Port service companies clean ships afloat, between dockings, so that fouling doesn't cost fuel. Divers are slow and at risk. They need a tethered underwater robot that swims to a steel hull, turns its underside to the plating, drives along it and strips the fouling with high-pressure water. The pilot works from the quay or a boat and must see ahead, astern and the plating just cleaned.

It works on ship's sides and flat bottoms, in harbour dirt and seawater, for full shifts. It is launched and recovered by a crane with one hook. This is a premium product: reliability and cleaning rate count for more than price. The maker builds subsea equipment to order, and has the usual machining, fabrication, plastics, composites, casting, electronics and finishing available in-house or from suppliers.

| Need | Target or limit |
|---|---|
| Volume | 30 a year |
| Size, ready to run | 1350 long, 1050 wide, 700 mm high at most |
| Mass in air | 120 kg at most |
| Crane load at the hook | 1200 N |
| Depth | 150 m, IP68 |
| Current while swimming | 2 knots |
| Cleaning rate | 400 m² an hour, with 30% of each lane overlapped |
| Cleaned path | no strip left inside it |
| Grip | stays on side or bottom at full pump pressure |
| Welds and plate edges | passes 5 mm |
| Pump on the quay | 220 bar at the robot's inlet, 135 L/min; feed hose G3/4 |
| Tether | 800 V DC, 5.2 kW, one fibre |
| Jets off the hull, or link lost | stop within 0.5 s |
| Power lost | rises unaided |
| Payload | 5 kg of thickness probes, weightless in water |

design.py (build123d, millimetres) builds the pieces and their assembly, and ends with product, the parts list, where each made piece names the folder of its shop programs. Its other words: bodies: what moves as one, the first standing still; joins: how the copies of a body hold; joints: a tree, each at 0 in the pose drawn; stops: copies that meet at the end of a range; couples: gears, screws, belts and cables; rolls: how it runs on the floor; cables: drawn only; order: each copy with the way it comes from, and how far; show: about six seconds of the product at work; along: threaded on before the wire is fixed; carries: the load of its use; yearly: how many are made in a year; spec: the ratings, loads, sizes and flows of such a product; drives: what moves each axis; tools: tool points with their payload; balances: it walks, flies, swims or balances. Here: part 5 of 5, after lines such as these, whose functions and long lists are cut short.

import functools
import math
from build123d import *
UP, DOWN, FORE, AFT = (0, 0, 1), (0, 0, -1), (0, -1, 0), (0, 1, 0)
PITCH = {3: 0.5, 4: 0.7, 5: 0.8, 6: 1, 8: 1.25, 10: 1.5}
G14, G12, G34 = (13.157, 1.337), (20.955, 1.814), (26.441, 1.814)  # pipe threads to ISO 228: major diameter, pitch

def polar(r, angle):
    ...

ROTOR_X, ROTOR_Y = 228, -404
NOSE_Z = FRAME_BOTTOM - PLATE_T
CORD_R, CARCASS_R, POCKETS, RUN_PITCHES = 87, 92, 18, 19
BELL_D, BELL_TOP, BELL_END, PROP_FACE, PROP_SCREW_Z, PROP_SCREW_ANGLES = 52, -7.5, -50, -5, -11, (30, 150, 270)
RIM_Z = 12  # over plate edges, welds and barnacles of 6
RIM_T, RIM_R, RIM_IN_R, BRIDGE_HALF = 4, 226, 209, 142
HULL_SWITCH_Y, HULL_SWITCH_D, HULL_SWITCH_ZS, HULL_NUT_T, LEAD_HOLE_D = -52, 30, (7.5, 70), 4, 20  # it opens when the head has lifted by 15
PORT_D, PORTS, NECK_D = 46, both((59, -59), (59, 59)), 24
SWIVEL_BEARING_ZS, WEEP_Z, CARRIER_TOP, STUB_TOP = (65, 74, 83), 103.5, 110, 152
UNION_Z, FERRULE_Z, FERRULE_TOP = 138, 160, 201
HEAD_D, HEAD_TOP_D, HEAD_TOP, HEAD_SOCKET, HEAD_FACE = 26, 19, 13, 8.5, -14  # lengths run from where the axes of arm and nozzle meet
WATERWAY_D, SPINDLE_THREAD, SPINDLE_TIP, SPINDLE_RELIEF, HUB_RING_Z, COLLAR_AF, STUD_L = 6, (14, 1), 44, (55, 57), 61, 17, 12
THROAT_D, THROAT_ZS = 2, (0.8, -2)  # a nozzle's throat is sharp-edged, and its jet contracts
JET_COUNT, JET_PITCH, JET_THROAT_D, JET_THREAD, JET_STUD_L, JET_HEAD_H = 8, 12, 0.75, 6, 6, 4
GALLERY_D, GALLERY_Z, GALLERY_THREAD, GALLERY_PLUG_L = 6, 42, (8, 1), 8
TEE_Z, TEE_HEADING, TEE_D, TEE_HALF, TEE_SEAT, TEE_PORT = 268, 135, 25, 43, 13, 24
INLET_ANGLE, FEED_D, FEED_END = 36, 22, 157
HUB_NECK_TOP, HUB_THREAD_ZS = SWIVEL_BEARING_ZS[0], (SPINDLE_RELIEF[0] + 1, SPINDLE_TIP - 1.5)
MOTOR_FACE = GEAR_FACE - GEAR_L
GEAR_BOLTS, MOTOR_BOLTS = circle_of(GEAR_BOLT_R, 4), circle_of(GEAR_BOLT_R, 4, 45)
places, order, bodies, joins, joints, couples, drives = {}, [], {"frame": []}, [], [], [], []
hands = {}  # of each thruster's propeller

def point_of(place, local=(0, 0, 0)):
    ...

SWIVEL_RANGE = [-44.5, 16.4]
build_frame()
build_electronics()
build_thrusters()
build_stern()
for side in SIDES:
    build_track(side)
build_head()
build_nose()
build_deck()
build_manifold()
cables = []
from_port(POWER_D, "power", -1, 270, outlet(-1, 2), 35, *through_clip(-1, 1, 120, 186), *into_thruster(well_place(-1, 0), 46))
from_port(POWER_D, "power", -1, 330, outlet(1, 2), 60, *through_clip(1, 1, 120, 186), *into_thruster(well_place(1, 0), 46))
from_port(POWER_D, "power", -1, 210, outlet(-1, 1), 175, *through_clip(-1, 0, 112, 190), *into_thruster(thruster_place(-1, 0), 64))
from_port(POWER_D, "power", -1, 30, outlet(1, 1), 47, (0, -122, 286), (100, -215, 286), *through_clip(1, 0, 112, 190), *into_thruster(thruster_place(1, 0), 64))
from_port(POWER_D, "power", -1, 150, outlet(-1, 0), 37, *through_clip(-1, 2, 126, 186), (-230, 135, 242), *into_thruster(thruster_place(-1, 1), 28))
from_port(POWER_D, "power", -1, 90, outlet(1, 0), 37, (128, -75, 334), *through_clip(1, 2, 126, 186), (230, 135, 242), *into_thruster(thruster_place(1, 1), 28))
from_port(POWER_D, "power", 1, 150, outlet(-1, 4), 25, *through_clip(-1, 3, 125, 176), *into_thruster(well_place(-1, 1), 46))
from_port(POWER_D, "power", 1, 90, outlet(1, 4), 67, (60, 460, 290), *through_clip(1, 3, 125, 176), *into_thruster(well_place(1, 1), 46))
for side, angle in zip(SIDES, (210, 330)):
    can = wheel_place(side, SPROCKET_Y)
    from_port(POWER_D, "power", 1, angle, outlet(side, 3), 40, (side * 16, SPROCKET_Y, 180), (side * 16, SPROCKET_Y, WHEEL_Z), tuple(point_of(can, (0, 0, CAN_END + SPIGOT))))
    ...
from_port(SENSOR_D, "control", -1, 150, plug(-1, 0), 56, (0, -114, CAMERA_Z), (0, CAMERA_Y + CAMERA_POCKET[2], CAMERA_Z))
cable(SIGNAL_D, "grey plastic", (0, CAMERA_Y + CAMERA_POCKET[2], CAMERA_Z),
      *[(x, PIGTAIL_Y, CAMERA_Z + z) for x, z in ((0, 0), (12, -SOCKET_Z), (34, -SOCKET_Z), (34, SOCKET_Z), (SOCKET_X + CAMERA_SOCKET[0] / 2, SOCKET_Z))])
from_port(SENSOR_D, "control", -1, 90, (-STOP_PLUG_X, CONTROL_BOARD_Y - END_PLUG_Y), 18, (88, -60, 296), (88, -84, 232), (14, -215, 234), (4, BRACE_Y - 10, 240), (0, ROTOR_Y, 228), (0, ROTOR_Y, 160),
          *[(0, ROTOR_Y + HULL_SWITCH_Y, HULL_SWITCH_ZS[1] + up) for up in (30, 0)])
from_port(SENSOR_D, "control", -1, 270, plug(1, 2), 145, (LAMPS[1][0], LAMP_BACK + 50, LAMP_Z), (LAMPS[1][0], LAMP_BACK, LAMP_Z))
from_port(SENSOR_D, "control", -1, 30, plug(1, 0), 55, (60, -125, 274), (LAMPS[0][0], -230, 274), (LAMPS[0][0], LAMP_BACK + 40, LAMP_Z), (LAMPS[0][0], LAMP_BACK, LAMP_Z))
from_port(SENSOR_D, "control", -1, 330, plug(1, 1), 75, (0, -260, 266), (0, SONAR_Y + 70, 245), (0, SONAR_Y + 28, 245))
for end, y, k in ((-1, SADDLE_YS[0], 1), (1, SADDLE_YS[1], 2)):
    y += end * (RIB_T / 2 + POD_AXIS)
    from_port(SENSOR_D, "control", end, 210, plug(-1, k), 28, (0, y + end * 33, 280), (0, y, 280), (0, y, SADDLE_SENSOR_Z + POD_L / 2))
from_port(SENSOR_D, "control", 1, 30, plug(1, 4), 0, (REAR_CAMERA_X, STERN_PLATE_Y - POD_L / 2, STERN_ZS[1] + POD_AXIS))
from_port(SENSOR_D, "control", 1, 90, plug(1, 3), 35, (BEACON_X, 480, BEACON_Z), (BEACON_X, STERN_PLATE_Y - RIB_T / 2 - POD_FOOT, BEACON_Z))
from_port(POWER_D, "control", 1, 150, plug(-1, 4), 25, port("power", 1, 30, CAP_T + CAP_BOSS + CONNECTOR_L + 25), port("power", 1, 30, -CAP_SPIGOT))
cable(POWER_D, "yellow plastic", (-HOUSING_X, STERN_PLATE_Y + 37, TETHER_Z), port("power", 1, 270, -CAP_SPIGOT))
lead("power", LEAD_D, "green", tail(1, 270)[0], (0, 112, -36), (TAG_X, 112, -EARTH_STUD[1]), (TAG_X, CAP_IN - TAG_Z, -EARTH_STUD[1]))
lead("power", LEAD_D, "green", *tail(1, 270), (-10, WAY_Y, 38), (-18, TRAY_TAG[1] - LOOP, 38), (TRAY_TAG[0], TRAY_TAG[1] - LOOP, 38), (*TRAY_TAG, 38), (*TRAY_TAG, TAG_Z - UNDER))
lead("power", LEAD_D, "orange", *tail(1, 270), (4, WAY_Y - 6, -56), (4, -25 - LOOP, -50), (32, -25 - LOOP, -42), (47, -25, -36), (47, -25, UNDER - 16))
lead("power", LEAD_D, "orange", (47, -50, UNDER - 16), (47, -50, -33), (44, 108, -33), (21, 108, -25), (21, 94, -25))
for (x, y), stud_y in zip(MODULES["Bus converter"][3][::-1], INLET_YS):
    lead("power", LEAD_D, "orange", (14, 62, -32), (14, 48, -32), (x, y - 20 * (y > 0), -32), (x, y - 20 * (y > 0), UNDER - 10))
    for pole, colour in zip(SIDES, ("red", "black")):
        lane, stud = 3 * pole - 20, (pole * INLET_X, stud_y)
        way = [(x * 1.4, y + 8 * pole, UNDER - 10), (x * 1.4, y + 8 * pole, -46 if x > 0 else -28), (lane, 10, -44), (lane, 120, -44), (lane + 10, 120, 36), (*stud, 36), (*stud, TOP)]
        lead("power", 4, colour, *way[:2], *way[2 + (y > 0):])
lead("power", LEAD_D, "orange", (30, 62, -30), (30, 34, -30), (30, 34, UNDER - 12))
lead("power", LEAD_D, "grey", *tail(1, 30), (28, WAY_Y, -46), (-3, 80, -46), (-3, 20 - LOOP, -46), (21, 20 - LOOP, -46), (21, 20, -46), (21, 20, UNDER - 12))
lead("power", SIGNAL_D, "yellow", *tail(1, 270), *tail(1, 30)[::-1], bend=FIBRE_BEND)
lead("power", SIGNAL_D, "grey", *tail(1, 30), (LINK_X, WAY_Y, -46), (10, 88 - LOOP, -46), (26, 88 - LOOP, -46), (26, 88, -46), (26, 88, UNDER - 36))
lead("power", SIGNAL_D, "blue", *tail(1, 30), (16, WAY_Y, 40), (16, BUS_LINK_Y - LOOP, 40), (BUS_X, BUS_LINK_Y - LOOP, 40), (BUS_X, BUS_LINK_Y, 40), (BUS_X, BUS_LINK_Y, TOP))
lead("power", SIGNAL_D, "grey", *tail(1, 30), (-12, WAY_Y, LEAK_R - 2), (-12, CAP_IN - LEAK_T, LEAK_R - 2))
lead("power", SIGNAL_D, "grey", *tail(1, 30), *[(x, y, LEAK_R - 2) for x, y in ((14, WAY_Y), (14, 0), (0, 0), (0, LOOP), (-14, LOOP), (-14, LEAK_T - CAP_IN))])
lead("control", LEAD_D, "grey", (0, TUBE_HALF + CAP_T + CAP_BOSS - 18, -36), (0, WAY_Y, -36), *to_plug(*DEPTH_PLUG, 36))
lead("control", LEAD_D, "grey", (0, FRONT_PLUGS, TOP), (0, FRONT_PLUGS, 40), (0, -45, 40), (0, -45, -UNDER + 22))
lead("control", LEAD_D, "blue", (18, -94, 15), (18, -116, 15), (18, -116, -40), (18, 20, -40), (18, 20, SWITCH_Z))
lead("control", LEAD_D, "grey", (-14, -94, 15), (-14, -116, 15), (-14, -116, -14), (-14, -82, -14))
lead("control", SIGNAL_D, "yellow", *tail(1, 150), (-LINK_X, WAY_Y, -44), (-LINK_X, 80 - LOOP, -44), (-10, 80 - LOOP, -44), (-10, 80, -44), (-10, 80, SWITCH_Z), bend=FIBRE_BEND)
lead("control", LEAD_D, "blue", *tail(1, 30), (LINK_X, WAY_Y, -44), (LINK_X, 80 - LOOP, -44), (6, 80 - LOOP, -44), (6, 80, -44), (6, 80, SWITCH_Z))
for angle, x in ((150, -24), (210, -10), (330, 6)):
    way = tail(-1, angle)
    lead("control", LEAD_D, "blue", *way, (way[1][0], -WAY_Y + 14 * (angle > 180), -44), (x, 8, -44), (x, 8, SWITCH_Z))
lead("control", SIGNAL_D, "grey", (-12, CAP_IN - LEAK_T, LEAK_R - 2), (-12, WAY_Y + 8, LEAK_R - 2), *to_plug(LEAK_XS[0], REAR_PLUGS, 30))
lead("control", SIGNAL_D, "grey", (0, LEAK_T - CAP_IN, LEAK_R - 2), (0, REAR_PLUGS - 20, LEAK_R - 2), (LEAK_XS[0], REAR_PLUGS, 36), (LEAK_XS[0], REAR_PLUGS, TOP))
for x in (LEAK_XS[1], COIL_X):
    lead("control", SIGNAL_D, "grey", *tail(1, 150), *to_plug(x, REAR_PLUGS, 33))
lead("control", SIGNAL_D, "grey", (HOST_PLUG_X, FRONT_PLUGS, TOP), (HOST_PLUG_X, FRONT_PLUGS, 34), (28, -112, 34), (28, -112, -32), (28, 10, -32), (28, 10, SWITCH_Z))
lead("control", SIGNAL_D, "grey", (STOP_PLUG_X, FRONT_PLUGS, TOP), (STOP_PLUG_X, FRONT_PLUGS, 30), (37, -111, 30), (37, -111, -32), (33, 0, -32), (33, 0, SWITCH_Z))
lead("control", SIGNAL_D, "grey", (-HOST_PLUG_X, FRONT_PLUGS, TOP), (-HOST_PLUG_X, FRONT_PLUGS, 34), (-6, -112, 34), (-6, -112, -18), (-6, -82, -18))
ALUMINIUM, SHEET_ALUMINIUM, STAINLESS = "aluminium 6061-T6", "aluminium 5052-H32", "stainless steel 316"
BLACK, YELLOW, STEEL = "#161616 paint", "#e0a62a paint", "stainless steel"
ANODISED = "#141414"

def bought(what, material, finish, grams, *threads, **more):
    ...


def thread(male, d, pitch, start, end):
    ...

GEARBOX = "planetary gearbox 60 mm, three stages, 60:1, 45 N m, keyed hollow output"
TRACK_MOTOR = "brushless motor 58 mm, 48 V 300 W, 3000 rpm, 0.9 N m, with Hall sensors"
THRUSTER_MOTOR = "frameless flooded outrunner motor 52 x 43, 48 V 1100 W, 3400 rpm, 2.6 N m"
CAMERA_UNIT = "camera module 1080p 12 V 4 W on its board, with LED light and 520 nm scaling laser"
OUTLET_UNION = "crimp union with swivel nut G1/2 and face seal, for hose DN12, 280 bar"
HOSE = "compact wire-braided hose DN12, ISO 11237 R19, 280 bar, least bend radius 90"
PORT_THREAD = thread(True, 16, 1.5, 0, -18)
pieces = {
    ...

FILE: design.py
    "Swivel locknut": bought("slotted round locknut M24 x 1.5, 38 x 5, A4", STAINLESS, STEEL, 24, thread(False, NECK_D, 1.5, 0, 5)),
    "Thruster bush": bought("flanged plain bush 8 x 10 x 10, flange 15, plastic for fast running under water", "filled PPS with solid lubricant", "dark grey plastic", 0.7),
    "Idler bush": bought("flanged plain bush 20 x 23 x 16.5, flange 30, plastic that doesn't swell in water", "filled PPS with solid lubricant", "dark grey plastic", 3.6),
    "Manifold bush": bought("flanged plain bush 25 x 28 x 16.5, flange 35, plastic that doesn't swell in water", "filled PPS with solid lubricant", "dark grey plastic", 4.3),
    "Drive lip seal": bought("rotary shaft seal 25 x 40 x 7, pressure type for 20 bar, nbr", "rubber NBR", "black rubber", 12),
    "Swivel lip seal": bought("rotary shaft seal 15 x 26 x 7, pressure type for 20 bar, nbr", "rubber NBR", "black rubber", 6),
    "Hub lip seal": bought("rotary shaft seal 20 x 30 x 7, pressure type for 20 bar, nbr", "rubber NBR", "black rubber", 7),
    "Pressure seal": bought("rotary pressure seal 10 x 18 x 5, filled PTFE u-cup, 400 bar", "PTFE", "dark grey plastic", 1.5),
    "Penetrator": bought("potted cable penetrator M16 x 1.5 with face seal, 300 m", ALUMINIUM, ANODISED, 22, PORT_THREAD),
    **{name: bought(f"{what}, bulkhead M16 x 1.5 with face seal, keyed plug and locking sleeve, 300 m", ALUMINIUM, ANODISED, grams, PORT_THREAD) for name, what, grams in (
        ("Tether connector", "hybrid connector 1000 V 10 A with earth and one optical contact", 60), ("Link connector", "hybrid connector 60 V 10 A, 8 pins and one optical contact", 52),
        ("Bulkhead connector", "wet-mate connector 60 V 30 A with one data pair", 44), ("Sensor connector", "wet-mate connector 24 V 3 A, 6 pins, for Ethernet", 36))},
    "Port plug": bought("vacuum test plug M16 x 1.5 with face seal, 300 m", ALUMINIUM, "red paint", 15, PORT_THREAD),
    "Can plug": bought("vacuum test plug M10 x 1 with face seal, 300 m", ALUMINIUM, "red paint", 5, thread(True, 10, 1, 0, -10)),
    "Depth sensor": bought("depth sensor 30 bar, 5 V, in a bulkhead M16 x 1.5 with face seal", STAINLESS, STEEL, 60, PORT_THREAD),
    "Hull switch": bought("subsea inductive proximity switch M30 x 1.5, range 22, PNP normally open, 12 V 0.2 W, 300 m", STAINLESS, STEEL, 190, thread(True, HULL_SWITCH_D, 1.5, HULL_SWITCH_ZS[0], RIM_Z + RIM_T)),
    "Switch locknut": bought("thin panel nut M30x1.5, hexagon 36, 4 thick, A4", STAINLESS, STEEL, 13, thread(False, HULL_SWITCH_D, 1.5, 0, HULL_NUT_T)),
    "Plate grommet": bought("open grommet for a hole of 20 in a plate of 6, neoprene", "rubber CR", "black rubber", 3),
    "Tether grip": bought("tether strain relief and hybrid connector M20 x 1.5, 1000 V 10 A, one fibre", STAINLESS, STEEL, 140, thread(True, 20, 1.5, 0, -14)),
    "Leak probe": bought("water-sensing tape 6 wide, self-adhesive, laid in a ring of 120", "PET", "white plastic", 3),
    "Anode": bought("zinc bolt-on anode 110 x 40 x 12", "zinc", "zinc", 340),
    "Gearbox case": bought(GEARBOX, "steel", "blackened steel", 950, *[thread(False, 5, 0.8, (*p, MOTOR_FACE), (*p, MOTOR_FACE + 10)) for p in MOTOR_BOLTS]),
    "Gearbox output": bought(GEARBOX, "steel", "bright steel", 250),
    "Gearbox input": bought(GEARBOX, "steel", "bright steel", 200),
    "Track motor stator": bought(TRACK_MOTOR, "steel", BLACK, 950),
    "Track motor rotor": bought(TRACK_MOTOR, "steel", "bright steel", 330),
    "Track driver": bought("brushless servo driver 48 V 15 A, RS-485, Hall inputs", ALUMINIUM, "blue paint", 90),
    "Thruster stator": bought(THRUSTER_MOTOR, "steel", "copper", 298),
    "Magnet rotor": bought(THRUSTER_MOTOR, "steel", "blackened steel", 260,
                           *[thread(False, 3, 0.5, (*polar(BELL_D / 2, a + 60), PROP_SCREW_Z), (*polar(BELL_D / 2 - 9, a + 60), PROP_SCREW_Z)) for a in PROP_SCREW_ANGLES]),
    "Thruster driver": bought("potted sensorless motor driver 48 V 30 A, RS-485", ALUMINIUM, "blue paint", 40),
    "Bus converter": bought("fixed-ratio DC converter 800 V to 48 V, 35 A, isolated", ALUMINIUM, "dark grey paint", 145),
    "Auxiliary converter": bought("isolated DC converter 800 V to 12 V, 100 W", ALUMINIUM, "dark grey paint", 70),
    "Main fuse": bought("fuse 10 x 38, 1000 V DC 10 A, in a touch-proof holder", "PBT-GF30 V0", "white plastic", 30),
    "Contactor": bought("DC contactor 1000 V 10 A, coil 12 V 3 W", "PBT-GF30 V0", "black plastic", 110),
    "Computer": bought("single-board computer 12 V 15 W in a conduction case", ALUMINIUM, "aluminium", 220),
    "Fibre switch": bought("Ethernet switch with fibre converter and a fail-open contact channel, 8 ports, 12 V 6 W", ALUMINIUM, "dark grey paint", 230),
    "Inertial unit": bought("inertial navigation unit with satellite receiver, 12 V 2 W", ALUMINIUM, "orange paint", 110),
    "Subsea camera": bought("subsea camera 1080p with LED ring, Ethernet, 12 V 5 W, 300 m", ALUMINIUM, ANODISED, 190),
    "Lamp": bought("subsea LED lamp 1500 lm, 12 V 15 W, 300 m", ALUMINIUM, ANODISED, 180),
    "Altimeter": bought("acoustic altimeter 50 m, RS-485, 12 V 1 W", ALUMINIUM, ANODISED, 170),
    "Sonar": bought("scanning sonar 100 m, Ethernet, 12 V 4 W", ALUMINIUM, ANODISED, 330),
    "Acoustic beacon": bought("USBL transponder 1000 m, RS-485, 12 V 3 W", ALUMINIUM, ANODISED, 200),
    "Camera board": bought(CAMERA_UNIT, "FR4", "#3c6a3c plastic", 6),
    "Camera light": bought(CAMERA_UNIT, ALUMINIUM, "aluminium", 4),
    "Camera lens": bought(CAMERA_UNIT, ALUMINIUM, "#8a8a70 paint", 8),
    "Scaling laser": bought(CAMERA_UNIT, ALUMINIUM, "aluminium", 3),
    "Outlet union": bought(OUTLET_UNION, STAINLESS, STEEL, 90, thread(False, *G12, 0.5, 11)),
    "Outlet ferrule": bought(OUTLET_UNION, STAINLESS, "blackened steel", 60),
    "Swivel union": bought("screw-on union with swivel nut G1/2 and face seal, for hose DN12, 275 bar", STAINLESS, STEEL, 210, thread(False, *G12, UNION_Z, STUB_TOP)),
    "Feed union": bought("crimp union with swivel nut G3/4 and face seal, 250 bar", STAINLESS, STEEL, 130, thread(False, *G34, 26, 39)),
    "Left hose": bought(f"{HOSE}, 0.88 m", "rubber NBR", "black rubber", 450),
    "Right hose": bought(f"{HOSE}, 0.77 m", "rubber NBR", "black rubber", 393),
    "Drop hose": bought(f"{HOSE}, 0.085 m", "rubber NBR", "black rubber", 44),
    "Centre hose": bought("compact wire-braided hose DN6, ISO 11237 R19, 280 bar, least bend radius 50, with a cover against chafing, 0.39 m", "rubber NBR", "black rubber", 95),
    "Hose tee": bought("crimp tee for two hoses DN12, with a port G1/4, 280 bar", STAINLESS, "blackened steel", 180, thread(False, *G14, (TEE_PORT, 0, 0), (TEE_PORT - STUD_L - 2.1, 0, 0))),
    "Centre union": bought("crimp union with swivel stud G1/4 and face seal, for hose DN6, 280 bar", STAINLESS, "blackened steel", 65, thread(True, *G14, 0, -STUD_L)),
    "Centre nozzle": bought("sapphire jet nozzle M6, sharp-edged throat 0.75, hexagon 8, with face seal, 500 bar", STAINLESS, STEEL, 2.8, thread(True, JET_THREAD, PITCH[JET_THREAD], 0, -JET_STUD_L)),
    "Gallery plug": bought("screw plug M8 x 1 with face seal, hexagon socket 4, A4, 400 bar", STAINLESS, STEEL, 6.3, thread(True, *GALLERY_THREAD, 0, -GALLERY_PLUG_L)),
    "Feed hose": bought("wire-braided water hose, 250 bar, the end of the feed line", "rubber NBR", "black rubber", 60),
}
for name, threads in {  # threads between made pieces
        "Spindle": [thread(True, *SPINDLE_THREAD, SPINDLE_TIP, SPINDLE_RELIEF[0])], "Rotor hub": [thread(False, *SPINDLE_THREAD, *HUB_THREAD_ZS)],
        "Nozzle": [thread(True, *G14, 2.5, STUD_L)], "Nozzle head": [thread(False, *G14, HEAD_FACE, HEAD_FACE + STUD_L)]}.items():
    pieces[name]["threads"] = threads

JET_BAR, LANE = 220, math.radians(400) * CORD_R


def running(track, jets, vertical, horizontal):
    thrust = {name: -vertical if "vertical" in name else horizontal if "bow" in name else -horizontal for name in hands}
    return {"left track": track[0], "right track": track[1], "left jet rotor": jets, "right jet rotor": -jets, **{name: hands[name] * angle for name, angle in thrust.items()}}


product = {
    "name": "Tracked hull cleaning robot",
    "yearly": 30,
    "pieces": pieces,
    "bodies": bodies,
    "joins": joins,
    "joints": joints,
    "stops": [{"joint": "hose swivel", "at": SWIVEL_RANGE[1], "between": ["Feed union-1", "Lifting bar-1"]}, {"joint": "hose swivel", "at": SWIVEL_RANGE[0], "between": ["Feed union-1", "Inlet rest-1"]}],
    "couples": couples,
    "drives": drives,
    "tools": [{"on": "Nose plate-1", "at": [0, ROTOR_Y, NOSE_Z], "payload_kg": 5}],
    "balances": True,  # it swims
    "rolls": {"along": list(FORE), "wheels": []},
    "cables": cables,
    "order": order,
    "show": [{"move": {**running((0, 0), 0, 360, 1080), "hose swivel": -35}, "seconds": 1.5, "steady": True},
             {"move": {**running((0, 0), 540, 1440, 1260), "hose swivel": 10}, "seconds": 1.2, "steady": True},
             {"move": {**running((400, 400), 2160, 3240, 1440), "hose swivel": -15, "roll": round(LANE)}, "seconds": 2.4, "steady": True},
             {"move": {**running((580, 220), 2880, 4320, 1620), "hose swivel": 0}, "seconds": 1.2, "steady": True}],
    "carries": [{"on": ["Lifting bar-1"], "newtons": 1200, "way": list(UP)}],  # launch and recovery
    "spec": {"size": [1200, None, None], "grams": 115000,
             "volts": 800, "watts": 5200, "ip": 68, "mates": [["Inlet-1", "G3/4"]],
             "loads": [{"in": "Manifold barrel-1", "bar": JET_BAR}, {"joint": "left track", "newton_metres": 45}],
             "flows": [{"of": "water", "bar": JET_BAR, "in": point_of(places["Feed hose"][0], (0, 0, FEED_END - 2)), "out": point_of(places[name][0], (0, 0, z)), "bore": bore}
                       for name, z, bore in (("Nozzle", -4, THROAT_D), ("Centre nozzle", JET_HEAD_H - 0.2, JET_THROAT_D))]},
}
